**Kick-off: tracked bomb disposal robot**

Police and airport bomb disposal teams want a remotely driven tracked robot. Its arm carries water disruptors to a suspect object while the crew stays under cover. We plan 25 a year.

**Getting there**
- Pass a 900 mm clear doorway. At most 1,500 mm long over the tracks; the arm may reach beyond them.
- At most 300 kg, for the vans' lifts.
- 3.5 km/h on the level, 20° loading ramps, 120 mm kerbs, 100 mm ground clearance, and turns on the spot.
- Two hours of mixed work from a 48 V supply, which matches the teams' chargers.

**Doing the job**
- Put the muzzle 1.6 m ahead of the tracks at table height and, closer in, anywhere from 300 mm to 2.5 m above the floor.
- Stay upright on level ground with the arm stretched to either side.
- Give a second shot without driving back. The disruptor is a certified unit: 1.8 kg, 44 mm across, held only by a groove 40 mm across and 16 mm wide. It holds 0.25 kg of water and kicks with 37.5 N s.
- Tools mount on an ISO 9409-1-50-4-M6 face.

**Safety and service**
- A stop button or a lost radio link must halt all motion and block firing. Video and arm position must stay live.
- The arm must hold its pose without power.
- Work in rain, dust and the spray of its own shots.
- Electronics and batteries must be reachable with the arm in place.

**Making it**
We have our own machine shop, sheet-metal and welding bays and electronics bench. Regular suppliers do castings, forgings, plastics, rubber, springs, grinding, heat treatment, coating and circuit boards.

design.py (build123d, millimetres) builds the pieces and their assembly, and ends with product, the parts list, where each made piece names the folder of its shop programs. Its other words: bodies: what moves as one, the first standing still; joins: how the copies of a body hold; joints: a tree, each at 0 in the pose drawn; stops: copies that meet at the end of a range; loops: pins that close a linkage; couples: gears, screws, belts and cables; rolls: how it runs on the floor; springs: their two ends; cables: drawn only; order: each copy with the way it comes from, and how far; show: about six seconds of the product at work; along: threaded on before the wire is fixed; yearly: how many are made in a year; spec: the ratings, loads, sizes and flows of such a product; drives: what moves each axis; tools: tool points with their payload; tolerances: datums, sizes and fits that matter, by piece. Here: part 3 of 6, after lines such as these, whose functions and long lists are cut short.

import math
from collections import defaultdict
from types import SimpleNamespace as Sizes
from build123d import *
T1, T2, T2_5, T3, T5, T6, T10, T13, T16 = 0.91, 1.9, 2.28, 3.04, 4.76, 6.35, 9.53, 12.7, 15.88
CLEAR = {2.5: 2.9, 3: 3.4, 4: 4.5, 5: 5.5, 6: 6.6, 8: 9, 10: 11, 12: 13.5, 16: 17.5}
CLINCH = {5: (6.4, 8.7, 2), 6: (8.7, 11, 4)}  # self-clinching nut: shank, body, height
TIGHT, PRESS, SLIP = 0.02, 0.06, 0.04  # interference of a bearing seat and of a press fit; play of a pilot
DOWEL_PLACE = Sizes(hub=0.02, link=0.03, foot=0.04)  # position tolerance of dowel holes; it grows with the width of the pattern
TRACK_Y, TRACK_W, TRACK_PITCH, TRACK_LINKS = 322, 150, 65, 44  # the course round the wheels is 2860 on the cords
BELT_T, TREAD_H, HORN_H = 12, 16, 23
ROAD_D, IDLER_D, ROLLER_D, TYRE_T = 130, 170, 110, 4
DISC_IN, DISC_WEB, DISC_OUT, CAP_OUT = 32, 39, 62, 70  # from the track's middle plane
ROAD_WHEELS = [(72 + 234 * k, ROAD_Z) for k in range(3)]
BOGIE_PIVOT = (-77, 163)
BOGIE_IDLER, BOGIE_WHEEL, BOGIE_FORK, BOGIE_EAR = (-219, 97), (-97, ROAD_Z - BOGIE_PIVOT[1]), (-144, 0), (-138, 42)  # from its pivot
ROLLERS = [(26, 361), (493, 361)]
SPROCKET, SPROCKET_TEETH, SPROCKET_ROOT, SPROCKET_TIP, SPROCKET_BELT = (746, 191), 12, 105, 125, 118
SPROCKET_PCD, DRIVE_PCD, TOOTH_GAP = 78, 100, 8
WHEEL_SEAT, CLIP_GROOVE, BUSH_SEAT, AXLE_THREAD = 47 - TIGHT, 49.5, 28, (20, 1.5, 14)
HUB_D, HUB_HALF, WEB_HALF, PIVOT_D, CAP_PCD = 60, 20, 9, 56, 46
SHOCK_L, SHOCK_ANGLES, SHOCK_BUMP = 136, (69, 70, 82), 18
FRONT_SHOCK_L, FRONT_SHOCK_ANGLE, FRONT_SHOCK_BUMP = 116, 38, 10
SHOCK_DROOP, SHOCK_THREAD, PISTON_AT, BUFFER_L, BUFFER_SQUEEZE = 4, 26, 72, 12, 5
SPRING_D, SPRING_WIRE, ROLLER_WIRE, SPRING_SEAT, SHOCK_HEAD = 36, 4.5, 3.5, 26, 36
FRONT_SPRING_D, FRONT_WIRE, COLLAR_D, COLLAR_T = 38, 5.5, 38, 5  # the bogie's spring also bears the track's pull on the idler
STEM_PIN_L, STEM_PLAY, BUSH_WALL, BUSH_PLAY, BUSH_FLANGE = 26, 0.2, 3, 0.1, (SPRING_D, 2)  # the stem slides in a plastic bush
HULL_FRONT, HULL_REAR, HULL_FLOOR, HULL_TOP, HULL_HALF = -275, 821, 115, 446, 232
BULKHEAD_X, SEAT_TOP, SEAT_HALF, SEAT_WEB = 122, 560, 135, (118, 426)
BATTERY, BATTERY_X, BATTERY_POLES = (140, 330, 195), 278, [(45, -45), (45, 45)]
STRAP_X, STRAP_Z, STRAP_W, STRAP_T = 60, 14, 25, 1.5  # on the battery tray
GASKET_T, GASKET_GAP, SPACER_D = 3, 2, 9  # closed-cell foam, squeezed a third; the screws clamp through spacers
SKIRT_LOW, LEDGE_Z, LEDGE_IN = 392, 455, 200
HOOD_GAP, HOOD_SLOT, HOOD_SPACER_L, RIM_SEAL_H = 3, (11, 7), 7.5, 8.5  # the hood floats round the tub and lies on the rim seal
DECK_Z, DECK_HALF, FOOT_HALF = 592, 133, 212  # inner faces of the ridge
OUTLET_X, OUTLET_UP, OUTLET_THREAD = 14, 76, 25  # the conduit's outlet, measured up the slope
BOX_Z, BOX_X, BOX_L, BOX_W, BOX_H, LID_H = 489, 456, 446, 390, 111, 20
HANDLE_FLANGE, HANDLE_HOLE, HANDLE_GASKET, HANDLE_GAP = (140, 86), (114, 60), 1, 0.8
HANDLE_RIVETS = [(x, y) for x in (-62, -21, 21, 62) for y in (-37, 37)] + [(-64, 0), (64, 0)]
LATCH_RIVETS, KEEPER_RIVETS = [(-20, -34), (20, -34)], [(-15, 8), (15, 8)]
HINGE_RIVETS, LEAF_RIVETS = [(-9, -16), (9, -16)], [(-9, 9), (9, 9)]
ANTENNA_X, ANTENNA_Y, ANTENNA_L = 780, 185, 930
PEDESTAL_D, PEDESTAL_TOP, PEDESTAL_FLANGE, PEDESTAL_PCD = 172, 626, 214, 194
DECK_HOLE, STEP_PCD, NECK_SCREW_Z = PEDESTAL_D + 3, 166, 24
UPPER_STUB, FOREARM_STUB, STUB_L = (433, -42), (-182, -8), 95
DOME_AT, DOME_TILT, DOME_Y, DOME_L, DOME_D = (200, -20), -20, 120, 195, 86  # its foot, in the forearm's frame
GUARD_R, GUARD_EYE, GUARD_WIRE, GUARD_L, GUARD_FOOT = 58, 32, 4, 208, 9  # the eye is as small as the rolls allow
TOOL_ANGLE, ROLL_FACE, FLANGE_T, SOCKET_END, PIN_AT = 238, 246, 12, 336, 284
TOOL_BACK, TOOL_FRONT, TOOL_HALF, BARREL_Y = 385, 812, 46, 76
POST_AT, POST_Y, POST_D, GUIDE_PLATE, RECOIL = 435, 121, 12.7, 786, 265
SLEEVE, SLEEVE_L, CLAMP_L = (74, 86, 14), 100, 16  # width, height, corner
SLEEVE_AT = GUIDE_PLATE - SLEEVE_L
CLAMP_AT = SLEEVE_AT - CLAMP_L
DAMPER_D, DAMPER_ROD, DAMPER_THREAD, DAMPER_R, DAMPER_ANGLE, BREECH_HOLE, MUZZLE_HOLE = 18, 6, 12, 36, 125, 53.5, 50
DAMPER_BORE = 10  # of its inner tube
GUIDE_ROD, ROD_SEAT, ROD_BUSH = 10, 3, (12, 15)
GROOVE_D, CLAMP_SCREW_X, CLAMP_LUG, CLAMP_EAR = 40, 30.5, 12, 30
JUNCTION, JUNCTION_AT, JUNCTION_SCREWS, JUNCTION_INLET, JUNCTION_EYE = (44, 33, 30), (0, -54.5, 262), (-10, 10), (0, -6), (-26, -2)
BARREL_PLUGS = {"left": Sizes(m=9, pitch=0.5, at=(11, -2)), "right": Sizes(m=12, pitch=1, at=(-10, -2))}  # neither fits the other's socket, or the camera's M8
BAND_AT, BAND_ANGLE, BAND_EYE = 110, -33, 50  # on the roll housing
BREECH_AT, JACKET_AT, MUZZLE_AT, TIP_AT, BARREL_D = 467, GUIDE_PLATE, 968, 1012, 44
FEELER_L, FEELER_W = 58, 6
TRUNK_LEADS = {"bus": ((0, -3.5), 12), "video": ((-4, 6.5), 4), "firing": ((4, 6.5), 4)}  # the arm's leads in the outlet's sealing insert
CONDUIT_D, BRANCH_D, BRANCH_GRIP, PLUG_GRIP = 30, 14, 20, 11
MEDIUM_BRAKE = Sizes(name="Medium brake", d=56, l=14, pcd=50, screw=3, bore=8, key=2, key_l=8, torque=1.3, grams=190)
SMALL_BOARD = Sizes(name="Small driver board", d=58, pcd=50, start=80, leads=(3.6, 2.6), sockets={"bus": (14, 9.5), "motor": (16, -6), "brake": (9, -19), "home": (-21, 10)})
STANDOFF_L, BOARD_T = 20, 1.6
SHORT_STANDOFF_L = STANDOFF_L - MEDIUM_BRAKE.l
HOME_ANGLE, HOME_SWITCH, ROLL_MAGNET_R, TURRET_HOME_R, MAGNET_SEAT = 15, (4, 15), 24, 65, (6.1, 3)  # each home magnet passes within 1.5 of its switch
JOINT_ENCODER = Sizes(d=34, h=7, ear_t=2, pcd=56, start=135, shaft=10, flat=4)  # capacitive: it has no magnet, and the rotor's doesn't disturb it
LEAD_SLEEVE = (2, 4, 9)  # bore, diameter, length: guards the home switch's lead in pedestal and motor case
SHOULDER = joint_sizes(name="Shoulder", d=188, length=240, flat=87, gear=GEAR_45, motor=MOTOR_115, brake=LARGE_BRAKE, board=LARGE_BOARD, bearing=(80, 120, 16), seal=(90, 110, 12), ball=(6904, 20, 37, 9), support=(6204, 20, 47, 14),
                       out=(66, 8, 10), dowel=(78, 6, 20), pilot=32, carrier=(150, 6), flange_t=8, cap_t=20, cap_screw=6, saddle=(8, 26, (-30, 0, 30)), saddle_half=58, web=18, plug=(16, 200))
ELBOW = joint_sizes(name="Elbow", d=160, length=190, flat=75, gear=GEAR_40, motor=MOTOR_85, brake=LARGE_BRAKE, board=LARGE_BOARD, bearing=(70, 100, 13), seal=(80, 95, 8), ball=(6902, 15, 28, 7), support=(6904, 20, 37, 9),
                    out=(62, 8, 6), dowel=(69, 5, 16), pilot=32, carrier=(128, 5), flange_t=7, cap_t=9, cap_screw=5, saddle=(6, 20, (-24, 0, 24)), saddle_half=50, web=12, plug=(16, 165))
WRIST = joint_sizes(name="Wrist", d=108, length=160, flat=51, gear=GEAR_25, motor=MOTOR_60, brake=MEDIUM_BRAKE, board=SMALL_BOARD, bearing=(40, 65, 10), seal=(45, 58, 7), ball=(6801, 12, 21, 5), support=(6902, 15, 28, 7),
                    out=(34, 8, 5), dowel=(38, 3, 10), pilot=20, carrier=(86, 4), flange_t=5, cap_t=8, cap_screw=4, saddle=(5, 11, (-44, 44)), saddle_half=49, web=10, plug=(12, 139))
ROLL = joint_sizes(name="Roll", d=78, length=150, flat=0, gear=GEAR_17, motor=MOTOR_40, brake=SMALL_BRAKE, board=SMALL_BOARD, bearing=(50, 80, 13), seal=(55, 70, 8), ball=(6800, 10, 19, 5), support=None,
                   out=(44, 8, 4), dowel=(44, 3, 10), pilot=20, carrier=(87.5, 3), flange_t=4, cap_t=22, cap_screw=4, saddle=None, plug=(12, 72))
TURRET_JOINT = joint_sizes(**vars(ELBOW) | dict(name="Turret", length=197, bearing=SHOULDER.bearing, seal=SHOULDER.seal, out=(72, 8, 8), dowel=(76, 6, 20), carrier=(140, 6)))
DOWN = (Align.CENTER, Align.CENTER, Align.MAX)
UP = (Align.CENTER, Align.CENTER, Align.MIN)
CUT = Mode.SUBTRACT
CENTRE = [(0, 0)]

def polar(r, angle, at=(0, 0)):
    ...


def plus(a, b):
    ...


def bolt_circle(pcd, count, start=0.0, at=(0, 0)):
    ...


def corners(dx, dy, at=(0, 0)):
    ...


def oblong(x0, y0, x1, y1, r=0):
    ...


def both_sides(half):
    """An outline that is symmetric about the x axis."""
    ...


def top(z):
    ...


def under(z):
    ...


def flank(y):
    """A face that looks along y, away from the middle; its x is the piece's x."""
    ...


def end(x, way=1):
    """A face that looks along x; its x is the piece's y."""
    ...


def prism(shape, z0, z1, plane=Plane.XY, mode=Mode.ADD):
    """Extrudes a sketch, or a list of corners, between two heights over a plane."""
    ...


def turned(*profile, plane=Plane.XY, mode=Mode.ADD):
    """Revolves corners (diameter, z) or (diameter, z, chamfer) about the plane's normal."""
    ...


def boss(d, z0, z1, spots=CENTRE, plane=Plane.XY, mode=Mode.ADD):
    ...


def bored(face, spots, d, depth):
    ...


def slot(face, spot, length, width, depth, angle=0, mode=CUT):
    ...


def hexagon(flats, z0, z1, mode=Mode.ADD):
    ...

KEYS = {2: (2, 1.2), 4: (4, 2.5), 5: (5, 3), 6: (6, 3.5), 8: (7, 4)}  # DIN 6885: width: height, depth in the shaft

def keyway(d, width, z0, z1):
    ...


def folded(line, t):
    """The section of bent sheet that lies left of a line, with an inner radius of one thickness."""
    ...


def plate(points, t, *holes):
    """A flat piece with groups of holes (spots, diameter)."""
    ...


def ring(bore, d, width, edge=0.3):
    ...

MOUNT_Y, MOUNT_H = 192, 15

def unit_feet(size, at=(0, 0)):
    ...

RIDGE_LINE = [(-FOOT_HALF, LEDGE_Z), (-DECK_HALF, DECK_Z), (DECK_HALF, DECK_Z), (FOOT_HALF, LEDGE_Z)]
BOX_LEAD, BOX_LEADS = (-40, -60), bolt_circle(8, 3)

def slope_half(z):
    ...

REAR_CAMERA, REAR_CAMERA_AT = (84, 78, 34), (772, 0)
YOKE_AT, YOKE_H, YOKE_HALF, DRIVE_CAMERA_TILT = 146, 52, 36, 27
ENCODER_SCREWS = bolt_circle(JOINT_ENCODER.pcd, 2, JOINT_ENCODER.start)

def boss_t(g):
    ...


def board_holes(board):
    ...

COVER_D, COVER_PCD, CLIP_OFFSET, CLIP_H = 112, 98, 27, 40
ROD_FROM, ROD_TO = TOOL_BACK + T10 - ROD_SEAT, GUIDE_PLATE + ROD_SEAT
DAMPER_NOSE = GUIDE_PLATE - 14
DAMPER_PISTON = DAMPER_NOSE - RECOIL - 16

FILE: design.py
def make_dowel(d, length):
    with BuildPart() as pin:
        turned((0, 0), (d + TIGHT / 2, 0, 0.5), (d + TIGHT / 2, length, 0.5), (0, length))
    return pin.part


def make_key(width, length):
    """DIN 6885 A; it lies along z on the floor of its seat, x = 0."""
    with BuildPart() as key:
        slot(end(KEYS[width][0]), (0, 0), length, width, KEYS[width][0], 90, Mode.ADD)
    return key.part


def make_standoff(length=STANDOFF_L):
    with BuildPart() as post:
        hexagon(5.5, 0, length)
        boss(3, -6, 0)
        bored(top(length), CENTRE, 3, 5)
    return post.part


def make_magnet():
    with BuildPart() as magnet:
        boss(6, 0, 3)
    return magnet.part


def make_home_switch():
    with BuildPart() as switch:
        boss(HOME_SWITCH[0], 0, HOME_SWITCH[1])
    return switch.part


def make_inner_ring(bore, d, width):
    low = bore + 0.32 * (d - bore)
    with BuildPart() as race:
        turned((bore, 0), (low, 0), (low, width), (bore, width))
    return race.part


def make_outer_ring(bore, d, width):
    """With its rolling elements and seals."""
    low, high = bore + 0.32 * (d - bore) + 0.1, d - 0.3 * (d - bore)
    with BuildPart() as race:
        turned((low, 0.3), (high, 0.3), (high, 0), (d, 0, 0.3), (d, width, 0.3), (high, width), (high, width - 0.3), (low, width - 0.3))
    return race.part


def make_circlip(bore, groove, t):
    with BuildPart() as clip:
        turned((bore - 6, 0), (groove, 0), (groove, t), (bore - 6, t))
        prism(oblong(0, -4, bore, 4), 0, t, mode=CUT)
        bored(top(t), [polar(bore / 2 - 1.2, a) for a in (-17, 17)], 2, t)
    return clip.part


def make_bush():
    with BuildPart() as bush:
        turned((25, -10), (28, -10, 0.6), (28, 0), (35, 0), (35, 1.5), (25, 1.5, 0.5))
    return bush.part


def make_lip_seal(bore, d, width):
    """DIN 3760 AS: a dust lip stands ahead of the sprung one."""
    back = bore + 0.3 * (d - bore)
    with BuildPart() as seal:
        turned((back, 0), (d, 0, 0.4), (d, width, 0.4), (d - 3, width), (d - 3, 0.28 * width), (back + 2, 0.28 * width), (back + 2, 0.95 * width), (back, 0.95 * width), (bore, 0.72 * width), (back, 0.28 * width),
               (back, 0.2 * width), (bore, 0.05 * width))
    return seal.part


def make_o_ring(bore, cord):
    with BuildPart() as seal:
        Torus((bore + cord) / 2, cord / 2)
    return seal.part


def grommet(hole, grip, wall=2):
    bore, head = hole - 2 * wall, hole + 2.5 * wall
    with BuildPart() as bush:
        turned((bore, wall), (head, wall, wall / 2), (head, 0), (hole, 0), (hole, -grip), (hole + wall, -grip), (hole, -grip - wall), (bore, -grip - wall))
    return bush.part


def make_lead_grommet(hole, grip):
    return grommet(hole, grip, 1 if hole > 6 else 0.7)


def make_lead_sleeve():
    return ring(*LEAD_SLEEVE, 0.1)


def make_deck_grommet():
    """A sponge collar on the pedestal, which both hoods squeeze a third"""
    return ring(PEDESTAL_D, PEDESTAL_D + 16, 6)


def make_rim_seal():
    """Stuck on the tub's rim; the hood's level ledge squeezes it 30%"""
    rim = lambda inset: oblong(HULL_FRONT + inset, inset - HULL_HALF, HULL_REAR - inset, HULL_HALF - inset)
    with BuildPart() as seal:
        prism(rim(0), 0, RIM_SEAL_H)
        prism(rim(T5), -8, 0)
        prism(rim(9), -8, RIM_SEAL_H, mode=CUT)
    return seal.part

def make_seam_seal():
    """One side of the main hood's front edge"""
    with BuildPart() as seal:
        prism(folded([(-slope_half(LEDGE_Z - 2), LEDGE_Z - 2), RIDGE_LINE[1], (-DECK_HOLE / 2, DECK_Z)], T3), -GASKET_T / 2, GASKET_T / 2, Plane.YZ)
        prism(oblong(-HULL_HALF, LEDGE_Z - T3, -LEDGE_IN, LEDGE_Z), -GASKET_T / 2, GASKET_T / 2, Plane.YZ)
    return seal.part


def make_tail_seal():
    return plate(oblong(0, -HULL_HALF, GASKET_T, HULL_HALF), T3)


def make_hood_spacer():
    with BuildPart() as spacer:
        turned((4.3, 0), (HOOD_SLOT[1] - 0.1, 0, 0.5), (HOOD_SLOT[1] - 0.1, HOOD_GAP + T3), (15, HOOD_GAP + T3), (15, HOOD_SPACER_L, 0.5), (4.3, HOOD_SPACER_L))
    return spacer.part


def make_deck_post():
    with BuildPart() as post:
        hexagon(10, 0, DECK_Z - SEAT_TOP)
        boss(5, -8, 0)
        bored(top(DECK_Z - SEAT_TOP), CENTRE, 5, 10)
    return post.part


def make_lid_seal():
    """Stuck inside the box's rim, with its head over the edge"""
    rim = BOX_H - GASKET_GAP
    with BuildPart() as seal:
        prism(corners(BOX_L, BOX_W), rim, rim + GASKET_T)
        prism(corners(BOX_L - 2 * T2, BOX_W - 2 * T2), rim - 8, rim)
        prism(corners(BOX_L - 10, BOX_W - 10), rim - 8, rim + GASKET_T, mode=CUT)
    return seal.part


def make_camera_grommet():
    return grommet(12, 2 * T3)


def make_box_grommet():
    """Grips each of three leads in a hole of its own"""
    with BuildPart() as bush:
        add(grommet(20, T2))
        boss(17, -T2 - 2, 2)
        bored(top(2), BOX_LEADS, 4, T2 + 4)
    return bush.part


def make_rubber_mount():
    with BuildPart() as mount:
        boss(20, 0, MOUNT_H)
        boss(6, -12, 0)
        bored(top(MOUNT_H), CENTRE, 6, 8)
    return mount.part


# ---------------------------------------------------------------- Bought units


def make_shock_body(length, bump):
    """z runs from the lower pin to the upper one, y along the pins. At full bump it meets the buffer; with that squeezed, the piston is still 2 off its floor."""
    collar, foot, floor = length - SHOCK_HEAD, SPRING_SEAT + BUFFER_L + bump, PISTON_AT + 8 + bump + BUFFER_SQUEEZE
    with BuildPart() as body:
        turned((10.06, foot), (22, foot, 1), (22, collar - 6), (SHOCK_THREAD, collar - 6), (SHOCK_THREAD, length - 18, 1), (13, length - 18), (13, length - 6), (0, length - 6),
               (0, floor), (18, floor), (18, PISTON_AT - SHOCK_DROOP), (10.06, PISTON_AT - SHOCK_DROOP))
        boss(20, -6.85, 6.85, [(0, length)], Plane.XZ)
        boss(8.03, -7, 7, [(0, length)], Plane.XZ, CUT)
    return body.part


def make_spring_collar():
    with BuildPart() as collar:
        add(ring(SHOCK_THREAD, COLLAR_D, COLLAR_T))
        bored(end(COLLAR_D / 2), [(0, COLLAR_T / 2)], 3, COLLAR_D / 2)
    return collar.part


def make_shock_buffer():
    with BuildPart() as buffer:
        turned((10, SPRING_SEAT), (25, SPRING_SEAT), (25, SPRING_SEAT + BUFFER_L, 2), (10, SPRING_SEAT + BUFFER_L))
    return buffer.part


def make_shock_rod():
    with BuildPart() as rod:
        prism([(-10, -10, 9), (10, -10, 9), (10, 22), (-10, 22)], -14.9, 14.9, Plane.XZ)
        prism(oblong(-11, -11, 11, 17), -WEB_HALF - 0.15, WEB_HALF + 0.15, Plane.XZ, CUT)
        turned((0, 22), (38, 22, 1), (38, SPRING_SEAT), (10, SPRING_SEAT), (10, PISTON_AT), (17.94, PISTON_AT), (17.94, PISTON_AT + 6), (0, PISTON_AT + 6))
        boss(8.03, -15, 15, CENTRE, Plane.XZ, CUT)
    return rod.part


def track_course():
    """The wheels that the track wraps, anticlockwise from the sprocket: centre, radius, and the angles at which it runs on and off."""
    wheels = [(SPROCKET, SPROCKET_BELT), (ROLLERS[1], ROLLER_D / 2), (ROLLERS[0], ROLLER_D / 2), (plus(BOGIE_PIVOT, BOGIE_IDLER), IDLER_D / 2),
              (plus(BOGIE_PIVOT, BOGIE_WHEEL), ROAD_D / 2), (ROAD_WHEELS[-1], ROAD_D / 2)]
    off = [math.degrees(math.atan2(q[1] - p[1], q[0] - p[0]) - math.acos((r - s) / math.dist(p, q))) % 360 for (p, r), (q, s) in zip(wheels, wheels[1:] + wheels[:1])]
    return [(p, r, a, b) for (p, r), a, b in zip(wheels, [off[-1] - 360] + off[:-1], off)]


def track_loop(out):
    course = track_course()
    with BuildLine(mode=Mode.PRIVATE) as loop:
        for (p, r, a, b), (q, s, _, _) in zip(course, course[1:] + course[:1]):
            CenterArc(p, r + out, a, b - a)
            Line(polar(r + out, b, p), polar(s + out, b, q))
    return loop.wire()


def track_links():
    """A place at each half pitch, on the inner face, with x pointing outward; the first lies in the sprocket's rearmost gap."""
    course, runs = track_course(), []
    for (p, r, a, b), (q, s, _, _) in zip(course, course[1:] + course[:1]):
        runs += [(math.radians(b - a) * (r + BELT_T / 2), p, r, a, b), (math.dist(polar(r, b, p), polar(s, b, q)), p, r, b, b)]
    total = sum(run[0] for run in runs)
    count, places = 2 * TRACK_LINKS, []
    for k in range(count):
        gone = (k * total / count - math.radians(course[0][2]) * (SPROCKET_BELT + BELT_T / 2)) % total
        for length, p, r, a, b in runs:
            if 0 <= gone < length:
                angle = a + (b - a) * gone / length
                places.append(Location(polar(gone if a == b else 0, angle + 90, polar(r, angle, p)), angle))
            gone -= length
    return places


def make_track():
    """Staggered tread blocks outside; inside, a drive bar between two guide horns at each pitch, and a window for each tooth."""
    half, crown, links = TRACK_W / 2, BELT_T + TREAD_H, track_links()
    root = polar(SPROCKET_ROOT, TOOTH_GAP)[0] - SPROCKET_BELT
    with BuildPart(mode=Mode.PRIVATE) as link:
        prism([(4, -11), (4, 11), (root, 8), (root, -8)], -12, 12)
        for z in (-29, 12):
            prism([(4, -13), (4, 13), (-HORN_H, 5), (-HORN_H, -5)], z, z + 17)
    with BuildPart(mode=Mode.PRIVATE) as block:
        prism([(5, -23), (crown, -13), (crown, 13), (5, 23)], 0, half - 13)
    with BuildPart() as track:
        extrude(Face(track_loop(BELT_T), [track_loop(0)]), amount=half, both=True)
        with Locations(*links[::2]):
            add(link.part)
        with Locations(*[place * Pos(0, 0, 12 if k % 2 else 1 - half) for k, place in enumerate(links)]):
            add(block.part)
        with Locations(*links[1::2]):
            Box(4 * BELT_T, 26, 20, mode=CUT)
        prism(oblong(HULL_FRONT, -TREAD_H, HULL_REAR, 0), -half, half, mode=CUT)  # the floor presses the blocks' corners flat
    return track.part


def make_gearmotor():
    """z runs out through the hull wall along the hollow output shaft; the motor points forward."""
    axis = Plane((0, 0, -62), x_dir=(0, 1, 0), z_dir=(-1, 0, 0))
    with BuildPart() as case:
        boss(116, -16, 0)
        prism([(*p, 10) for p in corners(92, 92)], -108, -16)
        turned((0, 40), (88, 40), (88, 118), (70, 118), (70, 262), (76, 262), (76, 312, 3), (0, 312), plane=axis)
        prism([(*p, 10) for p in corners(80, 80)], 118, 260, axis)
        boss(22, -120, -62, [(-235, 0), (-285, 0)])
        bored(top(0), CENTRE, 80, 4)
        bored(top(0), CENTRE, 40.1, 70)
        boss(52.1, -50.1, -29.9, mode=CUT)
        bored(top(0), bolt_circle(DRIVE_PCD, 4, 45), 8, 15)
    return case.part


def make_gearmotor_output():
    with BuildPart() as sleeve:
        turned((25, -68), (40, -68), (40, -50), (52, -50), (52, -30), (40, -30), (40, -6), (25, -6, 0.5))
        keyway(25, 8, -68, -6)
    return sleeve.part


def make_circular_spline(g):
    with BuildPart() as spline:
        turned((g.pitch + 0.2, 0), (g.d, 0, 0.6), (g.d, g.w, 0.6), (g.pitch + 0.2, g.w))
        bored(top(g.w), bolt_circle(g.pcd, 12), CLEAR[g.screw], g.w)
        bored(top(g.w), bolt_circle(g.pcd, 2, HOME_ANGLE), 3, g.w)
    return spline.part


def make_flexspline(g):
    d, t, high = 0.993 * g.pitch, 0.012 * g.pitch, g.l - g.p
    with BuildPart() as cup:
        turned((g.bore, 0), (g.boss, 0), (g.boss, t / 2), (d - t, t / 2, 3.5 * t), (d - t, high - g.w - t), (d, high - g.w), (d, high), (d - 3 * t, high), (d - 3 * t, 1.5 * t, 3 * t),
               (g.boss, 1.5 * t), (g.boss, boss_t(g)), (g.bore, boss_t(g)))
        bored(top(boss_t(g)), bolt_circle(g.boss_pcd, g.boss_n), CLEAR[g.boss_screw], boss_t(g))
    return cup.part


def make_wave_generator(g):
    d = 0.95 * g.pitch
    with BuildPart() as plug:
        turned((g.shaft, 0), (d, 0, 0.5), (d, g.w - 0.3), (0.87 * d, g.w - 0.3), (0.87 * d, g.w - 2), (0.78 * d, g.w - 2), (0.78 * d, g.w - 0.3), (g.hub, g.w - 0.3), (g.hub, g.w + g.p), (g.shaft, g.w + g.p))
        keyway(g.shaft, g.key, 0, g.w + g.p)
    return plug.part


def make_stator(m):
    with BuildPart() as stator:
        turned((m.gap, 0), (m.gap + 2, 0), (m.gap + 2, -m.winding, 1), (m.d - 5, -m.winding, 1), (m.d - 5, 0), (m.d, 0), (m.d, m.stack), (m.d - 5, m.stack),
               (m.d - 5, m.stack + m.winding, 1), (m.gap + 2, m.stack + m.winding, 1), (m.gap + 2, m.stack), (m.gap, m.stack))
    return stator.part


def make_rotor(m):
    return ring(m.bore, m.gap - 1.2, m.stack)


def make_brake(b):
    with BuildPart() as body:
        turned((b.bore + 9, 0), (b.d, 0), (b.d, 3), (b.d - 1, 3), (b.d - 1, 6), (b.d, 6), (b.d, b.l, 0.5), (b.bore + 9, b.l), (b.bore + 9, 5.1), (b.pcd - 6, 5.1), (b.pcd - 6, 2.9), (b.bore + 9, 2.9))
        bored(top(b.l), bolt_circle(b.pcd, 3, 30), CLEAR[b.screw], b.l)
        bored(top(b.l), bolt_circle(b.pcd, 3, 30), 2.3 * b.screw, 4)
        if b is MEDIUM_BRAKE:
            bored(top(b.l), board_holes(SMALL_BOARD), 3, 7)
    return body.part


def make_brake_disc(b):
    with BuildPart() as disc:
        turned((b.bore, 1), (b.bore + 8, 1), (b.bore + 8, 3), (b.pcd - 7, 3), (b.pcd - 7, 5), (b.bore + 8, 5), (b.bore + 8, 13), (b.bore, 13))
        keyway(b.bore, b.key, 1, 13)
    return disc.part


def make_joint_encoder():
    """z runs from its mounting face into the drum."""
    e = JOINT_ENCODER
    with BuildPart() as case:
        boss(e.d, 0, e.h)
        slot(top(e.ear_t), (0, 0), e.pcd + 8, 8, e.ear_t, e.start, Mode.ADD)
        turned((0, 0), (e.shaft + 2, 0), (e.shaft + 2, 1), (e.shaft + 8, 1), (e.shaft + 8, e.h - 1), (e.shaft + 2, e.h - 1), (e.shaft + 2, e.h), (0, e.h), mode=CUT)
        bored(top(e.ear_t), ENCODER_SCREWS, CLEAR[3], e.ear_t)
    return case.part


def make_joint_encoder_hub():
    e = JOINT_ENCODER
    with BuildPart() as hub:
        with BuildSketch(top(1.05)):
            Circle(e.shaft / 2 + 3.9)
            Circle(e.shaft / 2, mode=CUT)
            with Locations((e.flat, 0)):
                Rectangle(2, 8, align=(Align.MIN, Align.CENTER))
        extrude(amount=e.h - 2.1)
    return hub.part


def make_battery():
    with BuildPart() as pack:
        prism([(*p, 8) for p in corners(*BATTERY[:2])], 0, BATTERY[2])
        boss(16, BATTERY[2], BATTERY[2] + 12, BATTERY_POLES)
    return pack.part


def make_battery_strap():
    """Looped through the tray's slots, with its buckle on top"""
    inner, outer, low, high = BATTERY[1] / 2, BATTERY[1] / 2 + 4, STRAP_Z + 2, T2 + BATTERY[2]
    half = [(inner, high), (inner, low - STRAP_T), (outer + STRAP_T, low - STRAP_T), (outer + STRAP_T, 30), (inner + STRAP_T, 40), (inner + STRAP_T, high + STRAP_T)]
    with BuildPart() as strap:
        prism([(0, high), *half, (0, high + STRAP_T)], -STRAP_W / 2, STRAP_W / 2, Plane.YZ)
        prism(oblong(inner + STRAP_T, low, outer, 28), -STRAP_W / 2, STRAP_W / 2, Plane.YZ, CUT)
        mirror(about=Plane.XZ)
        prism([(*p, 3) for p in corners(STRAP_W + 8, 40)], high, high + 10)
    return strap.part


def make_unit(length, width, height):
    """A cased electronic unit on a foot plate, with cooling ribs and a plain raised strip across the middle on top."""
    with BuildPart() as case:
        prism([(*p, 3) for p in corners(length, width)], 0, 3)
        prism([(*p, 3) for p in corners(length - 22, width)], 3, height - 4)
        for x in range(14, int(length / 2 - 13), 8):
            for side in (-1, 1):
                prism(corners(2, width - 6, (side * x, 0)), height - 4, height)
        prism(corners(16, width - 8), height - 4, height)
        bored(top(3), unit_feet((length, width)), CLEAR[4], 3)
    return case.part


def make_plug(m):
    """A panel socket with its keyed plug; the lead enters at the top."""
    d = m + 3
    with BuildPart() as plug:
        turned((0, -6), (m, -6, 0.5), (m, 0), (d + 1, 0), (d + 1, 3), (d - 2, 3), (d - 2, 0.7 * m), (d + 1, 0.7 * m, 0.5), (d + 1, 1.8 * m, 0.5), (d - 1, 1.8 * m), (d - 1, 3 * m), (d - 4, 3.75 * m), (0, 3.75 * m))
    return plug.part


def make_joint_socket(m):
    with BuildPart() as socket:
        turned((0, -6), (m, -6, 0.5), (m, 0), (m + 4, 0), (m + 4, 3), (m, 3), (m, 1.5 * m, 0.5), (0, 1.5 * m))
    return socket.part


def make_joint_plug(m):
    """Its nut screws on to the socket; a conduit branch ends in its sealing tail."""
    tip, tail = 3.75 * m, BRANCH_D + 6
    with BuildPart() as plug:
        turned((0, 1.5 * m), (m, 1.5 * m), (m, 0.75 * m), (m + 4, 0.75 * m, 0.5), (m + 4, 1.8 * m, 0.5), (m + 2, 1.8 * m), (m + 2, tip - 14), (tail, tip - 14, 1), (tail, tip, 1),
               (BRANCH_D, tip), (BRANCH_D, tip - PLUG_GRIP), (0, tip - PLUG_GRIP))
    return plug.part


def make_accessory_plug():
    with BuildPart() as plug:
        turned((0, -6), (12, -6, 0.5), (12, 0), (30, 0), (30, 4), (24, 4), (24, 14), (31, 14, 1), (31, 36, 1), (25, 36), (25, 46), (28, 46, 1), (28, 62, 1), (14, 72), (0, 72))
    return plug.part


def make_dust_cap():
    with BuildPart() as cap:
        turned((20, 0), (24, 0), (24, 12, 2), (0, 12), (0, 10), (20, 10))
    return cap.part


def panel_part(*head):
    """A fitting with an M22 x 1 barrel for a 22.3 panel hole."""
    with BuildPart() as part:
        turned((0, -36), (19, -36), (19, -16), (22, -16), (22, 0), *head)
    return part.part


def make_stop_button():
    return panel_part((29, 0), (29, 6), (20, 8), (20, 13), (30, 13), (30, 21), (20, 25), (0, 26))


def make_isolator():
    with BuildPart() as switch:
        add(panel_part((44, 0), (44, 6, 1), (0, 6)))
        slot(top(18), (0, 0), 40, 10, 12, 90, Mode.ADD)
    return switch.part


def make_charge_socket():
    return panel_part((32, 0), (32, 3), (27, 3), (27, 16, 1), (0, 16))


def make_headlamp():
    return panel_part((58, 0), (58, 5, 2), (46, 5), (44, 3), (28, 7), (0, 8))


def make_antenna():
    with BuildPart() as whip:
        turned((0, -16), (16, -16, 1), (16, 0), (24, 0), (24, 4), (18, 4), (18, 44), (23, 46), (23, 72), (20, 74), (18, ANTENNA_L - 20), (21, ANTENNA_L - 20), (21, ANTENNA_L, 3), (0, ANTENNA_L))
    return whip.part


def make_drive_camera():
    """z is its line of sight, y the axis on which it is tilted and clamped."""
    with BuildPart() as camera:
        prism([(*p, 20) for p in corners(68, 2 * YOKE_HALF - 4)], -24, 88)
        fillet(camera.edges().group_by(Axis.Z)[-1] + camera.edges().group_by(Axis.Z)[0], 9)
        prism([(*p, 9) for p in corners(38, 44)], 85, 88, mode=CUT)
        boss(20, 85, 87)
        boss(20, -YOKE_HALF, YOKE_HALF, plane=Plane.XZ)
        for y in (-YOKE_HALF, YOKE_HALF):
            bored(flank(y), CENTRE, 6, 11)
    return camera.part


def make_rear_camera():
    with BuildPart() as camera:
        prism([(*p, 5) for p in corners(REAR_CAMERA[0], REAR_CAMERA[1])], 0, REAR_CAMERA[2])
        bored(end(REAR_CAMERA[0] / 2), [(0, 18)], 22, 3)
        boss(16, -16, 0)
    return camera.part


def make_aiming_camera():
    with BuildPart() as camera:
        turned((0, -20), (12, -20, 1), (12, 0), (28, 0), (28, 36), (32, 36), (32, 56), (24, 56), (24, 52), (0, 52))
    return camera.part


DOME_BASE = 118


def make_dome_base():
    with BuildPart() as base:
        turned((0, 0), (DOME_D - 8, 0, 2), (DOME_D - 8, 70), (DOME_D, 84), (DOME_D, DOME_BASE), (0, DOME_BASE))
        bored(under(0), bolt_circle(56, 4, 45), 4, 9)
    return base.part


def make_dome():
    with BuildPart() as dome:
        boss(DOME_D, DOME_BASE, DOME_L - DOME_D / 2)
        with Locations((0, 0, DOME_L - DOME_D / 2)):
            Sphere(DOME_D / 2, arc_size1=0, align=UP)
    return dome.part


def make_handle():
    """A recessed case handle, its sprung bail folded in."""
    with BuildPart() as handle:
        prism([(*p, 8) for p in corners(*HANDLE_FLANGE)], 0, 1.5)
        prism([(*p, 8) for p in corners(112, 58)], -12, 0)
        prism([(*p, 7) for p in corners(109, 55)], -10.5, 1.5, mode=CUT)
        prism([(-47, 24), (-47, -24, 12), (47, -24, 12), (47, 24), (40, 24), (40, -17, 5), (-40, -17, 5), (-40, 24)], -8, -1)
        prism(oblong(-50, 15, 50, 28), -11, 0)
        boss(12, -34, 34, [(-19, -4)], Plane.YZ)
        bored(top(1.5), HANDLE_RIVETS, 4.1, 1.5)
    return handle.part


LATCH_PIN, HINGE_PIN, LID_OPEN = (-14, 6.5), (0, 4.5), 95  # at 97 the lid would meet the conduit of the parked arm


def make_latch():
    with BuildPart() as base:
        prism([(-33, -41, 6), (33, -41, 6), (14, -8, 3), (-14, -8, 3)], 0, 1.5)
        for x in (-13, 10.1):
            prism(oblong(x, -19, x + 2.9, -9), 1.5, 10)
        boss(3, -12, 12, [LATCH_PIN], Plane.YZ)
        bored(top(1.5), LATCH_RIVETS, 4.1, 1.5)
    return base.part


def make_hasp():
    with BuildPart() as hasp:
        prism([(-14, 6.5), (6, 6.5), (6, 4), (7.5, 2.5), (8, 2.5), (8, 8.5), (-14, 8.5)], -10, 10, Plane.YZ)
        boss(8, -10, 10, [LATCH_PIN], Plane.YZ)
        boss(14, 8, 12, [(0, -6)])
        boss(3.1, -10, 10, [LATCH_PIN], Plane.YZ, CUT)
    return hasp.part


def make_keeper():
    with BuildPart() as keeper:
        prism(oblong(-21, 1, 21, 15, 3), 0, 1.5)
        prism(oblong(-9, 3, 9, 6), 1.5, 5.5)
        bored(top(1.5), KEEPER_RIVETS, 4.1, 1.5)
    return keeper.part


def make_hinge():
    with BuildPart() as leaf:
        prism(oblong(-16, -24, 16, -5), 0, 1.5)
        for x in (-16, 8.1):
            prism(oblong(x, -5, x + 7.9, -0.5), 0, 1.5)
            boss(8.6, x, x + 7.9, [HINGE_PIN], Plane.YZ)
        stop = [polar(along, LID_OPEN, polar(3, LID_OPEN - 90, HINGE_PIN)) for along in (2, 8)]
        for x in (-16, 13):
            prism([*stop, (-2, 13), (-3, 5)], x, x + 3, Plane.YZ)
        boss(4, -16, 16, [HINGE_PIN], Plane.YZ)
        bored(top(1.5), HINGE_RIVETS, 4.1, 1.5)
    return leaf.part


def make_hinge_leaf():
    with BuildPart() as leaf:
        prism([(-8, 0.5), (8, 0.5), (8, 5), (16, 5), (16, 15), (-16, 15), (-16, 5), (-8, 5)], 0, 1.5)
        boss(8.6, -8, 8, [HINGE_PIN], Plane.YZ)
        boss(4.1, -8, 8, [HINGE_PIN], Plane.YZ, CUT)
        bored(top(1.5), LEAF_RIVETS, 4.1, 1.5)
    return leaf.part


TEE_HALF, TEE_BRANCH, OUTLET_H, OUTLET_REACH = 52, 48, 30, 58
BARB_AT, BARB_L, BARB_H = 12, 2, 0.4  # tooth of a fitting's locking clip


def conduit_mouth(plane, reach, d):
    turned((0, 0), (d + 6, 0), (d + 6, reach - 16), (d + 10, reach - 16, 1), (d + 10, reach, 1), (0, reach), plane=plane)


def conduit_barb(plane, play=0.0, mode=Mode.ADD):
    """The tooth that snaps into the conduit's last groove; with play, that groove."""
    tip, root = BARB_AT - play, BARB_AT + BARB_L + play
    turned((CONDUIT_D - 2 * (BARB_H + play), tip), (CONDUIT_D + 1, tip), (CONDUIT_D + 1, root), (CONDUIT_D - 2 * play, root), plane=plane, mode=mode)


def conduit_tee(bore, depth):
    """The conduit runs along x; the branch points to -z."""
    with BuildPart() as tee:
        for way in (-1, 1):
            conduit_mouth(end(0, way), TEE_HALF, CONDUIT_D)
        conduit_mouth(under(0), TEE_BRANCH, 22)
        bored(end(TEE_HALF), CENTRE, CONDUIT_D, 2 * TEE_HALF)
        bored(under(-TEE_BRANCH), CENTRE, bore, depth)
        for way in (-1, 1):
            conduit_barb(end(0, way))
    return tee.part


def make_tee():
    return conduit_tee(20, TEE_BRANCH)


def make_reducing_tee():
    return conduit_tee(BRANCH_D, BRANCH_GRIP)


def make_splitter():
    with BuildPart() as fork:
        conduit_mouth(end(0, -1), 44, CONDUIT_D)
        prism(both_sides([(-8, 19, 4), (16, 28, 10), (44, 28, 3)]), -19, 19)
        bored(end(-44, -1), CENTRE, CONDUIT_D, 36)
        conduit_barb(end(0, -1))
        bored(end(44), [(-14, 0), (14, 0)], BRANCH_D, BRANCH_GRIP)
    return fork.part


def make_branch_stub():
    with BuildPart() as stub:
        turned((10, -6), (16, -6, 0.5), (16, 0), (32, 0), (32, 18, 1), (26, 18), (26, 36), (33, 36, 1), (33, 52, 1), (27, 52), (27, 76), (32, 76, 1), (32, STUB_L), (20, STUB_L), (20, STUB_L + 12, 0.5), (10, STUB_L + 12))
    return stub.part


def make_conduit_elbow():
    mouth = Plane((0, 0, OUTLET_H), x_dir=(0, 1, 0), z_dir=(-1, 0, 0))
    with BuildPart() as elbow:
        turned((0, -10), (OUTLET_THREAD, -10, 0.5), (OUTLET_THREAD, 0), (36, 0), (36, 4), (34, 4), (34, OUTLET_H), (0, OUTLET_H))
        conduit_mouth(mouth, OUTLET_REACH, CONDUIT_D)
        with Locations(mouth):
            Sphere(CONDUIT_D / 2 + 3, arc_size2=0, align=DOWN)
        bored(mouth.offset(OUTLET_REACH), CENTRE, CONDUIT_D + 0.5, OUTLET_REACH + 4)
        boss(26, 6, OUTLET_H, mode=CUT)
        for spot, d in TRUNK_LEADS.values():
            boss(d, -10, 6, [spot], mode=CUT)
    return elbow.part


def make_conduit_clip():
    """Swivels loosely on a shoulder screw; the conduit slides through its ring, along x."""
    high = CLIP_H - 0.5
    with BuildPart() as clip:
        boss(16, 0, high)
        prism(oblong(-7, 0, 7, CLIP_OFFSET), high - 8, high)
        boss(CONDUIT_D + 10, -9, 9, [(CLIP_OFFSET, CLIP_H)], Plane.YZ)
        boss(CONDUIT_D + 2, -9, 9, [(CLIP_OFFSET, CLIP_H)], Plane.YZ, CUT)
        bored(top(high), CENTRE, CLEAR[8], high)
    return clip.part


def make_disruptor():
    """A certified unit: only its outside is drawn."""
    with BuildPart() as barrel:
        turned((0, 520), (44, 520, 2), (44, 572), (52, 574), (52, 600, 1), (BARREL_D, 600), (BARREL_D, CLAMP_AT), (GROOVE_D, CLAMP_AT), (GROOVE_D, CLAMP_AT + CLAMP_L),
               (BARREL_D, CLAMP_AT + CLAMP_L), (BARREL_D, JACKET_AT), (41, JACKET_AT), (41, MUZZLE_AT, 1), (30, MUZZLE_AT), (30, MUZZLE_AT - 10), (0, MUZZLE_AT - 10))
    return barrel.part


def make_disruptor_cap():
    with BuildPart() as cap:
        turned((0, BREECH_AT), (30, BREECH_AT, 2), (30, 476), (50, 476, 5), (50, 508, 3), (40, 508), (40, 520), (0, 520))
    return cap.part


def make_disruptor_jacket():
    with BuildPart() as jacket:
        turned((41, JACKET_AT), (BARREL_D, JACKET_AT), (BARREL_D, 848, 1), (41, 848))
    return jacket.part


def make_nozzle():
    """A muzzle cap with a stand-off feeler on two prongs."""
    face = MUZZLE_AT + 3
    with BuildPart() as nozzle:
        turned((41 - PRESS, MUZZLE_AT - 30), (46, MUZZLE_AT - 30), (46, face, 2), (0, face), (0, MUZZLE_AT), (41 - PRESS, MUZZLE_AT))
        prism([(14, face), (14, TIP_AT, 4), (-FEELER_L, TIP_AT, 4), (-FEELER_L, TIP_AT - 12), (4 - FEELER_L, TIP_AT - 12), (4 - FEELER_L, TIP_AT - 4), (-14, TIP_AT - 4), (-14, face)], -FEELER_W / 2, FEELER_W / 2, Plane.XZ)
        prism(oblong(-10, face, 10, TIP_AT - 4), -FEELER_W, FEELER_W, Plane.XZ, CUT)
        prism(oblong(10, face, 14, TIP_AT - 4), -FEELER_W, FEELER_W, Plane.XZ)
    return nozzle.part


def make_gas_spring():
    """The recoil damper: the shot pulls it out against its oil, and gas draws the barrel back.
    The oil passes into a gas-charged jacket round the inner tube, which is drawn solid"""
    floor, nose, bore = DAMPER_PISTON - 3, GUIDE_PLATE - 4, DAMPER_ROD + 0.05
    with BuildPart() as tube:
        turned((0, BREECH_AT), (DAMPER_D, BREECH_AT, 1), (DAMPER_D, DAMPER_NOSE, 0.5), (DAMPER_THREAD, DAMPER_NOSE), (DAMPER_THREAD, nose, 0.5), (bore, nose), (bore, DAMPER_NOSE - 1), (DAMPER_BORE, DAMPER_NOSE - 1),
               (DAMPER_BORE, floor), (0, floor))
    return tube.part


def make_recoil_buffer():
    return ring(GUIDE_ROD + 0.5, 16, SLEEVE_AT - RECOIL - TOOL_BACK - T10, 0.5)


def make_guide_rod():
    with BuildPart() as rod:
        turned((0, ROD_FROM), (GUIDE_ROD - TIGHT, ROD_FROM, 0.5), (GUIDE_ROD - TIGHT, ROD_TO, 0.5), (0, ROD_TO))
        for face in (under(ROD_FROM), top(ROD_TO)):
            bored(face, CENTRE, 5, 12)
    return rod.part


def make_rod_bush():
    return ring(GUIDE_ROD + 0.06, ROD_BUSH[0] + TIGHT, ROD_BUSH[1])


def make_gas_spring_rod():
    with BuildPart() as rod:
        turned((0, DAMPER_PISTON), (DAMPER_BORE - 0.05, DAMPER_PISTON), (DAMPER_BORE - 0.05, DAMPER_PISTON + 10), (DAMPER_ROD, DAMPER_PISTON + 10), (DAMPER_ROD, GUIDE_PLATE - 3), (9, GUIDE_PLATE - 3), (9, GUIDE_PLATE), (5, GUIDE_PLATE),
               (5, GUIDE_PLATE + 17, 0.5), (0, GUIDE_PLATE + 17))
    return rod.part


def make_junction_box():
    """Potted, and holds only the firing circuits. Its key switch, on the left, parts them from the arm and shorts both barrels' leads; the key comes out only there."""
    wide, high, long = JUNCTION
    with BuildPart() as case:
        prism([(*p, 2) for p in corners(wide, high)], 0, long)
        prism([(*p, 2) for p in corners(12, 8, JUNCTION_EYE)], 10, 20)
        bored(top(long), [JUNCTION_EYE], 3, long)
        boss(20, 0, 7, [(0, long / 2)], end(wide / 2))
        slot(end(wide / 2 + 7), (0, long / 2), 9, 2, 5)
        for plug in BARREL_PLUGS.values():
            bored(top(long), [plug.at], plug.m, 7)
        boss(12, 0, 7, [JUNCTION_INLET], mode=CUT)
        bored(flank(-high / 2), [(x, long / 2) for x in JUNCTION_SCREWS], CLEAR[4], high)
    return case.part


def make_lead_band():
    """Its eye grips the two coiled leads; its clamp screw lies underneath."""
    with BuildPart() as band:
        boss(ROLL.d + 1.6, -6, 6)
        prism(oblong(0, -5, BAND_EYE + 11, 5, 4), -6, 6)
        with Locations(Rot(0, 0, 90 - BAND_ANGLE) * Pos(ROLL.d / 2 + 4, 0)):
            Box(12, 14, 12)
            Cylinder(4, 26, rotation=(90, 0, 0))
        bored(top(6), CENTRE, ROLL.d, 12)
        bored(top(6), [(BAND_EYE, 0)], 5, 12)
        bored(top(6), [(BAND_EYE + 6, 0)], 3, 12)
    return band.part


# ---------------------------------------------------------------- Parts list

PIECES = {}
BLACK, ANODISED, RUBBER = "#2b2d31 paint", "#2b2d31 anodised aluminium", "black rubber"
AL, SHEET_AL, HARD_AL, C45, INOX = "aluminium 6061-T6", "aluminium 5052-H32", "aluminium 7075-T6", "steel C45", "stainless steel 304"


def thread(male, d, pitch, z0, z1, at=(0, 0)):
    return {"male": male, "d": d, "pitch": pitch, "from": [*at, z0], "to": [*at, z1]}


def made(material, finish, *names, **more):
    for name in names:
        PIECES[name] = {"folder": name.lower().replace(" ", "_"), "material": material, "finish": finish, **more}


def bought(name, title, material=None, finish=None, grams=None, **more):
    given = {"bought": title, "material": material, "finish": finish, "grams": grams, **more}
    PIECES[name] = {key: value for key, value in given.items() if value}
    return name


made(SHEET_AL, BLACK, "Belly", "Side wall", "Bulkhead", "Seat web", "Turret seat", "Battery tray", "Ridge", "Skirt", "Tail deck", "Front skirt", "Rear skirt", "Step plate", "Tail plate", "Box shelf",
     "Front ridge", "Nose skirt", "Front ledge", "Hood lug", "Nose plate", "Nose cheek", "Nose foot", "Camera yoke", "Box", "Box side", "Lid", "Lid side",
     "Left forearm side", "Right forearm side", "Top web", "Lower web")
made(AL, BLACK, "Left side frame", "Right side frame", "Bracket pad", "Cross rail")
made(AL, "aluminium", "Electronics plate")
made(SHEET_AL, "aluminium", "Elbow shim", "Root shim", "Wrist shim")
made(AL, ANODISED, "Road wheel", "Idler wheel", "Roller wheel", "Hub cap", "Pivot cap", "Left shock bracket", "Right shock bracket", "Roller bracket", "Sprocket cap", "Shaft housing", "Pedestal", "Platform",
     "Shoulder cheek", "Shoulder cover", "Shoulder saddle", "Upper arm", "Elbow block", "Elbow drive cheek", "Elbow bearing cheek", "Elbow saddle", "Wrist block", "Wrist drive cheek", "Wrist bearing cheek",
     "Wrist neck", "Roll housing", "Tool socket", "Back plate", "Guide plate", "Tool plate", "Tool side plate", "Tool post", "Barrel sleeve", "Barrel clamp")
made(HARD_AL, ANODISED, "Swing arm", "Bogie arm", "Roller carrier", "Pivot post", "Sprocket", "Sprocket hub", "Tool flange", "Tool shank")
made("spring steel", BLACK, "Long spring", "Short spring", "Roller spring")
made(C45, "blackened steel", "End washer", "Sprocket shaft")
made(C45, "blackened steel", "Wheel axle", threads=[thread(True, *AXLE_THREAD[:2], DISC_WEB - 1, DISC_WEB - 1 + AXLE_THREAD[2])])
made("stainless steel 303", "stainless steel", "Locking pin", threads=[thread(True, 8, 1.25, -57, -72)])
made(INOX, BLACK, "Dome bracket", "Guard eye", "Guard hoop")
made(INOX, BLACK, "Guard rib", threads=[thread(True, 4, 0.7, -GUARD_FOOT, 7, (GUARD_R, 0))])
made("acetal (POM)", "black plastic", "Guide bush")  # black, UV-stabilised
made("rubber NR", RUBBER, "Road tyre", "Idler tyre", "Roller tyre")
made("rubber EPDM", RUBBER, "Handle gasket")
made("foam", RUBBER, "Hatch gasket", "Battery pad")  # closed-cell EPDM
made("FR4", "green plastic", "Large driver board", "Small driver board", "Power board")
PIECES["Tool socket"]["threads"] = [{"male": False, "d": 8, "pitch": 1.25, "from": [-18, 0, PIN_AT], "to": [-38, 0, PIN_AT]}]

for j in (TURRET_JOINT, SHOULDER, ELBOW, WRIST, ROLL):
    made(AL, ANODISED, f"{j.name} seal carrier")
    made(C45, "nickel", f"{j.name} output hub")
    made(C45, "blackened steel", f"{j.name} clamp disc")

for j in (SHOULDER, ELBOW, WRIST, ROLL):
    made(AL, ANODISED, *([f"{j.name} drum", f"{j.name} end cap"] if j.support else []))
    made(AL, "aluminium", f"{j.name} motor case", f"{j.name} end shield")
    made("stainless steel 303", "stainless steel", f"{j.name} rotor shaft", *([f"{j.name} stub axle"] if j.support else []))
    for part, grams in zip(("circular spline", "flexspline", "wave generator"), j.gear.grams):
        bought(f"{j.name} {part}", f"cup-type strain wave reducer with Oldham coupling and keyed hub, {j.gear.series} series, size {j.gear.size}, ratio {j.gear.ratio}, {j.gear.torque} N m", "alloy steel", "bright steel", grams)
    for part, finish, grams in zip(("stator", "rotor"), ("copper", "grey steel"), j.motor.grams):
        bought(f"{j.name} {part}", f"frameless torque motor {j.motor.d} x {j.motor.stack}, bore {j.motor.bore}, {j.motor.torque} N m at {j.motor.amps} A, 48 V", "electrical steel", finish, grams)
    for part, share in ((j.brake.name, 0.9), (j.brake.name + " disc", 0.1)):
        bought(part, f"slim spring-applied brake {j.brake.torque} N m, 48 V, bore {j.brake.bore}, {j.brake.d} x {j.brake.l}", "mild steel S235", "zinc steel", share * j.brake.grams)
made("stainless steel 303", "stainless steel", "Roll clamp disc")  # not magnetic, as it carries the home magnet

GEARMOTOR = "brushless gear motor 48 V 1000 W, right-angle planetary gearbox 30 to 1, 86 N m, hollow shaft 25, with brake and encoder"
DISRUPTOR = "water disruptor, certified unit, 44 x 500"
GAS_SPRING = f"pull-type hydraulic recoil damper {DAMPER_D} x {DAMPER_ROD} with gas return of 50 N, stroke {RECOIL}, 470 N at 10.6 m/s, 900 N at most, 180 J"
DOME_CAMERA = "pan-tilt-zoom dome camera 12 V 8 W, IP67"
LATCH, HINGE = "draw latch 60, sprung over centre", f"torque hinge 32 x 40, 1.5 N m, with stop at {LID_OPEN} degrees"
bought("Track", f"rubber track belt {TRACK_W} x {TRACK_PITCH} x {TRACK_LINKS}, steel cords", "rubber NR", RUBBER, 10500)
bought("Gearmotor", GEARMOTOR, "aluminium", "dark grey paint", 7600, threads=[thread(False, 8, 1.25, 0, -15, p) for p in bolt_circle(DRIVE_PCD, 4, 45)])
bought("Gearmotor output", GEARMOTOR, "alloy steel", "bright steel", 500)
for name, length in (("Shock", SHOCK_L), ("Front shock", FRONT_SHOCK_L)):
    for part, material, finish, grams in (("body", "aluminium", "#3d5566 paint", 80), ("rod", "alloy steel", "blackened steel", 110), ("buffer", "rubber NR", RUBBER, 7)):
        bought(f"{name} {part}", f"coil-over oil shock absorber {length} between pins, with bump buffer", material, finish, grams)
    PIECES[f"{name} body"]["threads"] = [thread(True, SHOCK_THREAD, 1, length - 18, length - SHOCK_HEAD - 6)]
bought("Spring collar", f"preload ring M{SHOCK_THREAD} x 1, {COLLAR_D} across, tapped for a set screw", "aluminium", "#3d5566 paint", 8,
       threads=[thread(False, SHOCK_THREAD, 1, 0, COLLAR_T), {"male": False, "d": 3, "pitch": 0.5, "from": [COLLAR_D / 2, 0, COLLAR_T / 2], "to": [SHOCK_THREAD / 2, 0, COLLAR_T / 2]}])
bought("Collar screw", "ISO4026 M3x6")
for name, length, grams in (("Shock pin", 30, 19), ("Clip pin", CLIP_H, 23)):
    bought(name, f"shoulder screw 8 x {length}, M6, ISO 7379, A2", "stainless steel", "stainless steel", grams, threads=[thread(True, 6, 1, -length, -length - 11)])
for m in (4, 5, 6, 8):
    bought(f"Lock nut M{m}", f"ISO10511 M{m}")
for m in CLINCH:
    bought(f"Clinch nut M{m}", f"CLINCH M{m}")
bought("Washer M8", "ISO7089 M8")
bought("Post washer", "heavy washer DIN 6340 M16, 17 x 45 x 6", C45, "blackened steel", 64)
bought("Rail shim", "shim washer DIN 988 9 x 15 x 1", "stainless steel", "stainless steel", 0.9)
bought("Guard nut", "ISO4032 M4")
bought("Axle nut", "ISO4035 M20x1.5")
bought("Pivot bush", "flanged plain bush 25 x 28 x 11.5, flange 35, plastic", "filled pa6 with solid lubricant", "dark grey plastic", 3)
bought("Wheel circlip", "bore circlip DIN 472 47 x 1.75, groove 49.5 x 1.85", "spring steel", "blackened steel", 6.5, flexible=True)
bought("Drive circlip", "bore circlip DIN 472 62 x 2, groove 65 x 2.15", "spring steel", "blackened steel", 11, flexible=True)
bought("Stop pin", f"ISO2338 5x{STEM_PIN_L}")
bought("Flange dowel", "ISO2338 6x16")
bought("Rivet", "RIVET 4x3.4")
bought("Handle rivet", "RIVET 4x4.2")
bought("Encoder magnet", "MAGNET 6x3")  # magnetised across its diameter
bought("Home magnet", "disc magnet 6 x 3, NdFeB N42, magnetised along its axis, epoxy coated", "steel", "black plastic", 0.6)
for name, grams in (("Joint encoder", 12), ("Joint encoder hub", 2)):
    bought(name, "capacitive absolute kit encoder 34 x 7, sprung hub for a 10 shaft with a flat, 14 bit, PWM output, 3.3 V 16 mA", "PBT-GF30", "black plastic", grams)
for name, length, grams in (("Standoff", STANDOFF_L, 4.5), ("Short standoff", SHORT_STANDOFF_L, 1.4)):
    bought(name, f"board spacer M3 x {length}, hexagonal, with stud", "brass", "brass", grams, threads=[thread(True, 3, 0.5, 0, -6), thread(False, 3, 0.5, length, length - 5)])
PIECES["Medium brake"]["threads"] = [thread(False, 3, 0.5, MEDIUM_BRAKE.l, MEDIUM_BRAKE.l - 7, p) for p in board_holes(SMALL_BOARD)]
bought("Rubber mount", "rubber buffer 20 x 15, M6 stud and M6 insert", "rubber NR", RUBBER, 16, threads=[thread(True, 6, 1, 0, -12), thread(False, 6, 1, MOUNT_H, MOUNT_H - 8)])
bought("Camera grommet", "grommet for a 12 hole in 6 of sheet", "rubber EPDM", RUBBER)
bought("Deck grommet", "self-adhesive strip 8 x 6 of EPDM sponge, cut to length", "foam", RUBBER)
bought("Rim seal", "self-adhesive edge seal 9 x 8.5 of EPDM sponge, cut to length", "foam", RUBBER)
for name in ("Seam seal", "Tail seal"):
    bought(name, f"self-adhesive strip 3 x 3 of EPDM sponge, cut to length for the {name.lower()}", "foam", RUBBER)
bought("Hood spacer", "flanged spacer 4.3 x 6.9 x 6, flange 15", "aluminium", ANODISED, 1)
bought("Deck post", "hexagon spacer M5 x 32, with stud", "aluminium", "aluminium", 7, threads=[thread(True, 5, 0.8, 0, -8), thread(False, 5, 0.8, DECK_Z - SEAT_TOP, DECK_Z - SEAT_TOP - 10)])
bought("Lid seal", "self-adhesive edge seal of EPDM sponge, cut to length", "foam", RUBBER)
bought("Gasket spacer", "spacer washer 4.3 x 9 x 2", "aluminium", "aluminium", 0.3)
bought("Box grommet", "sealing grommet for three 4 mm leads, for a 20 hole in 2 of sheet", "rubber EPDM", RUBBER)
bought("Battery", "LiFePO4 battery pack 48 V 25 Ah, 15 cells in series, 80 A, with protection board (BMS), thermistor and touch-proof plug poles", "ABS", "#27476e plastic", 13500)
bought("Battery strap", "webbing strap 25 with cam buckle", "fabric", "black fabric", 45)
for name, title, grams in (("Track drive", "brushless servo drive 48 V 30 A, 60 A peak, CAN, safe torque off, brake output", 500), ("Computer", "vehicle computer 12 V 15 W, CAN, Ethernet, four video inputs", 700),
                           ("Radio", "two-antenna mesh radio 12 V 12 W", 400), ("Contactor", "contactor 48 V 100 A with precharge and mirror contact, coil 24 V with its suppressor", 400),
                           ("Safety relay", "two-channel safety relay 24 V, with cross-fault detection, monitored reset and heartbeat input, contacts 48 V 3 A", 200), ("Main fuse", "fuse 80 A 58 V in its holder", 100),
                           ("Fuse block", "five separate blade fuses 58 V in one holder: 30 A, 20 A, 5 A, 5 A, 3 A", 90), ("Ground bar", "covered bus bar 150 A, eight terminals", 110),
                           ("Logic converter", "DC-DC converter 48 V to 24 V 150 W", 350), ("Video converter", "DC-DC converter 48 V to 12 V 100 W", 350),
                           ("Tool interlock", "two-channel tool interlock 24 V, certified unit", 900)):
    bought(name, title, "aluminium", "grey paint", grams)
for name, title, finish, grams in (("Stop button", "emergency stop button 22, head 30, twist release, 2 NC, IP67", "red plastic", 50), ("Isolator", "battery isolator switch 48 V 100 A, IP67", "black plastic", 110),
                                   ("Charge socket", "charge socket 58 V 20 A with cap, IP67", "black plastic", 50), ("Headlamp", "LED lamp 12 V 3 W, 58 across, IP67", "chrome", 70)):
    bought(name, title, "PA6-GF30", finish, grams, threads=[thread(True, 22, 1, 0, -16)])
for m, pitch in ((12, 1), (16, 1), (22, 1), (OUTLET_THREAD, 1.5)):
    bought(f"Panel nut M{m}", f"panel nut M{m} x {pitch}", "brass", "nickel", m / 2, threads=[thread(False, m, pitch, 0, 4)])
for name, m, amps, grams in (("Large", 16, 12, 55), ("Branch", 12, 4, 34)):
    rating = f"M{m}, keyed, 6 poles, {amps} A, IP67"
    bought(f"{name} socket", f"circular panel socket {rating}, with single cores", "brass", "nickel", round(0.4 * grams), threads=[thread(True, m, 1, 0, -6), thread(True, m, 1, 3, 1.5 * m)])
    bought(f"{name} plug", f"circular plug {rating}, with conduit tail", "brass", "nickel", round(0.6 * grams), threads=[thread(False, m, 1, 0.75 * m, 1.5 * m)])
for name, m, kind, grams in (("Small plug", 12, "B-coded, screened, 5 poles", 28), ("Accessory plug", 12, "A-coded, 8 poles", 70)):
    bought(name, f"circular connector M{m}, {kind}, IP67, {name.lower()} in its panel socket", "brass", "nickel", grams, threads=[thread(True, m, 1, 0, -6)])
bought("Dust cap", "connector dust cap on a lanyard", "aluminium", "nickel", 8)
bought("Antenna", "glass fibre antenna 930, N bulkhead mount, 50 ohm", "glass fibre", "black plastic", 320, threads=[thread(True, 16, 1, 0, -16)])
bought("Rear camera", "reversing camera 12 V 2 W, IP67", "aluminium", BLACK, 220, threads=[thread(True, 16, 1, 0, -16)])
bought("Aiming camera", "bullet camera 12 V 1 W, IP67", "aluminium", BLACK, 70, threads=[thread(True, 12, 1, 0, -20)])
bought("Drive camera", "driving camera 12 V 3 W, IP67", "aluminium", "black plastic", 450,
       threads=[{"male": False, "d": 6, "pitch": 1, "from": [0, s * YOKE_HALF, 0], "to": [0, s * (YOKE_HALF - 11), 0]} for s in (-1, 1)])
bought("Dome base", DOME_CAMERA, "aluminium", "dark grey paint", 480, threads=[thread(False, 4, 0.7, 0, 9, p) for p in bolt_circle(56, 4, 45)])
bought("Dome", DOME_CAMERA, "PC", "black plastic", 170)
bought("Handle", "recessed case handle 140 x 86", "mild steel S235", BLACK, 210)
bought("Latch", LATCH, "stainless steel", BLACK, 25)
bought("Hasp", LATCH, "stainless steel", BLACK, 15)
bought("Keeper", "catch plate 42 x 14", "stainless steel", BLACK, 8)
bought("Hinge", HINGE, "stainless steel", BLACK, 16)
bought("Hinge leaf", HINGE, "stainless steel", BLACK, 10)
bought("Tee", "conduit tee 30 with locking clips, branch M20", "PA6", "#2b2d31 plastic", 55, threads=[thread(False, 20, 1.5, -TEE_BRANCH, 14 - TEE_BRANCH)])
for name in ("Shoulder conduit", "Elbow conduit", "Wrist conduit"):
    bought(name, f"conduit 30, cut to length for the {name.split()[0].lower()}", "PA6", "#2b2d31 plastic")
bought("Reducing tee", "conduit tee 30 with locking clips, branch 14", "PA6", "#2b2d31 plastic", 58)
bought("Splitter", "conduit Y piece 30 to 2 x 14, with locking clips", "PA6", "#2b2d31 plastic", 50)
bought("Branch stub", "rigid conduit adapter M16 to M20, 95 long", "aluminium", BLACK, 90, threads=[thread(True, 16, 1, 0, -6), thread(True, 20, 1.5, STUB_L, STUB_L + 12)])
bought("Conduit elbow", "conduit elbow 30, M25, with a sealing insert for three leads, IP67", "PA6", "#2b2d31 plastic", 60, threads=[thread(True, OUTLET_THREAD, 1.5, 0, -10)])
bought("Conduit clip", "swivelling stand-off conduit guide 30", "PA6-GF30", "#2b2d31 plastic", 22)
bought("Disruptor", DISRUPTOR, "titanium", "bright steel", 1450)
bought("Disruptor cap", DISRUPTOR, "titanium", BLACK, 250)
bought("Disruptor jacket", DISRUPTOR, "aluminium", BLACK, 130)
bought("Nozzle", "disruptor muzzle cap with stand-off feeler", "PA6", "#c9b08a plastic", 30)
bought("Gas spring", GAS_SPRING, "stainless steel", "stainless steel", 280, threads=[thread(True, DAMPER_THREAD, 1, DAMPER_NOSE, GUIDE_PLATE - 4)])
bought("Gas spring rod", GAS_SPRING, "stainless steel", "chrome", 80, threads=[thread(True, 5, 0.8, GUIDE_PLATE, GUIDE_PLATE + 17)])
bought("Recoil buffer", "hollow rubber spring 16 x 10.5, cut to length", "rubber NBR", RUBBER, 4)
bought("Guide rod", f"precision shaft {GUIDE_ROD} h8, hard anodised aluminium, cut to length, tapped M5 at both ends", "aluminium", "#6b6354 anodised aluminium", 83,
       threads=[thread(False, 5, 0.8, ROD_FROM, ROD_FROM + 12), thread(False, 5, 0.8, ROD_TO, ROD_TO - 12)])
bought("Rod bush", "plain bush 10 x 12 x 15, plastic, runs dry or wet", "filled pa6 with solid lubricant", "dark grey plastic", 0.8)
bought("Junction box", "firing junction box with safe-arm key switch, one B-coded M12 inlet and two unlike outlets, IP67", "PA6-GF30", "black plastic", 75,
       threads=[thread(False, p.m, p.pitch, JUNCTION[2], JUNCTION[2] - 7, p.at) for p in BARREL_PLUGS.values()] + [thread(False, 12, 1, 0, 7, JUNCTION_INLET)])
for (side, p), code in zip(BARREL_PLUGS.items(), ("keyed", "D-coded")):
    bought(f"{side.title()} barrel plug", f"circular connector M{p.m}, {code}, screened, 4 A, IP67, shorts its lead when pulled", "brass", "nickel", 2 * p.m, threads=[thread(True, p.m, p.pitch, 0, -6)])
bought("Tool plug", "circular connector M8, A-coded, 4 poles, 4 A, IP67, camera plug in its panel socket", "brass", "nickel", 10, threads=[thread(True, 8, 1, 0, -6)])
bought("Lead band", "band clip 78 x 12 with a grip for two cables", "stainless steel", BLACK, 28)
bought("Lead sleeve", "silicone sleeving 2 x 4, cut to length", "silicone", RUBBER)
bought("Home switch", "magnetic proximity switch 4 x 15, 3.3 V, 2 mT, IP67", "brass", "nickel", 2)


def dowel_holes(spots, *heights, within=DOWEL_PLACE.link):
    """Each pattern is drilled and reamed in one set-up."""
    return [{"at": [*spot, z], "size": "H7", "position": within} for z in heights for spot in spots]
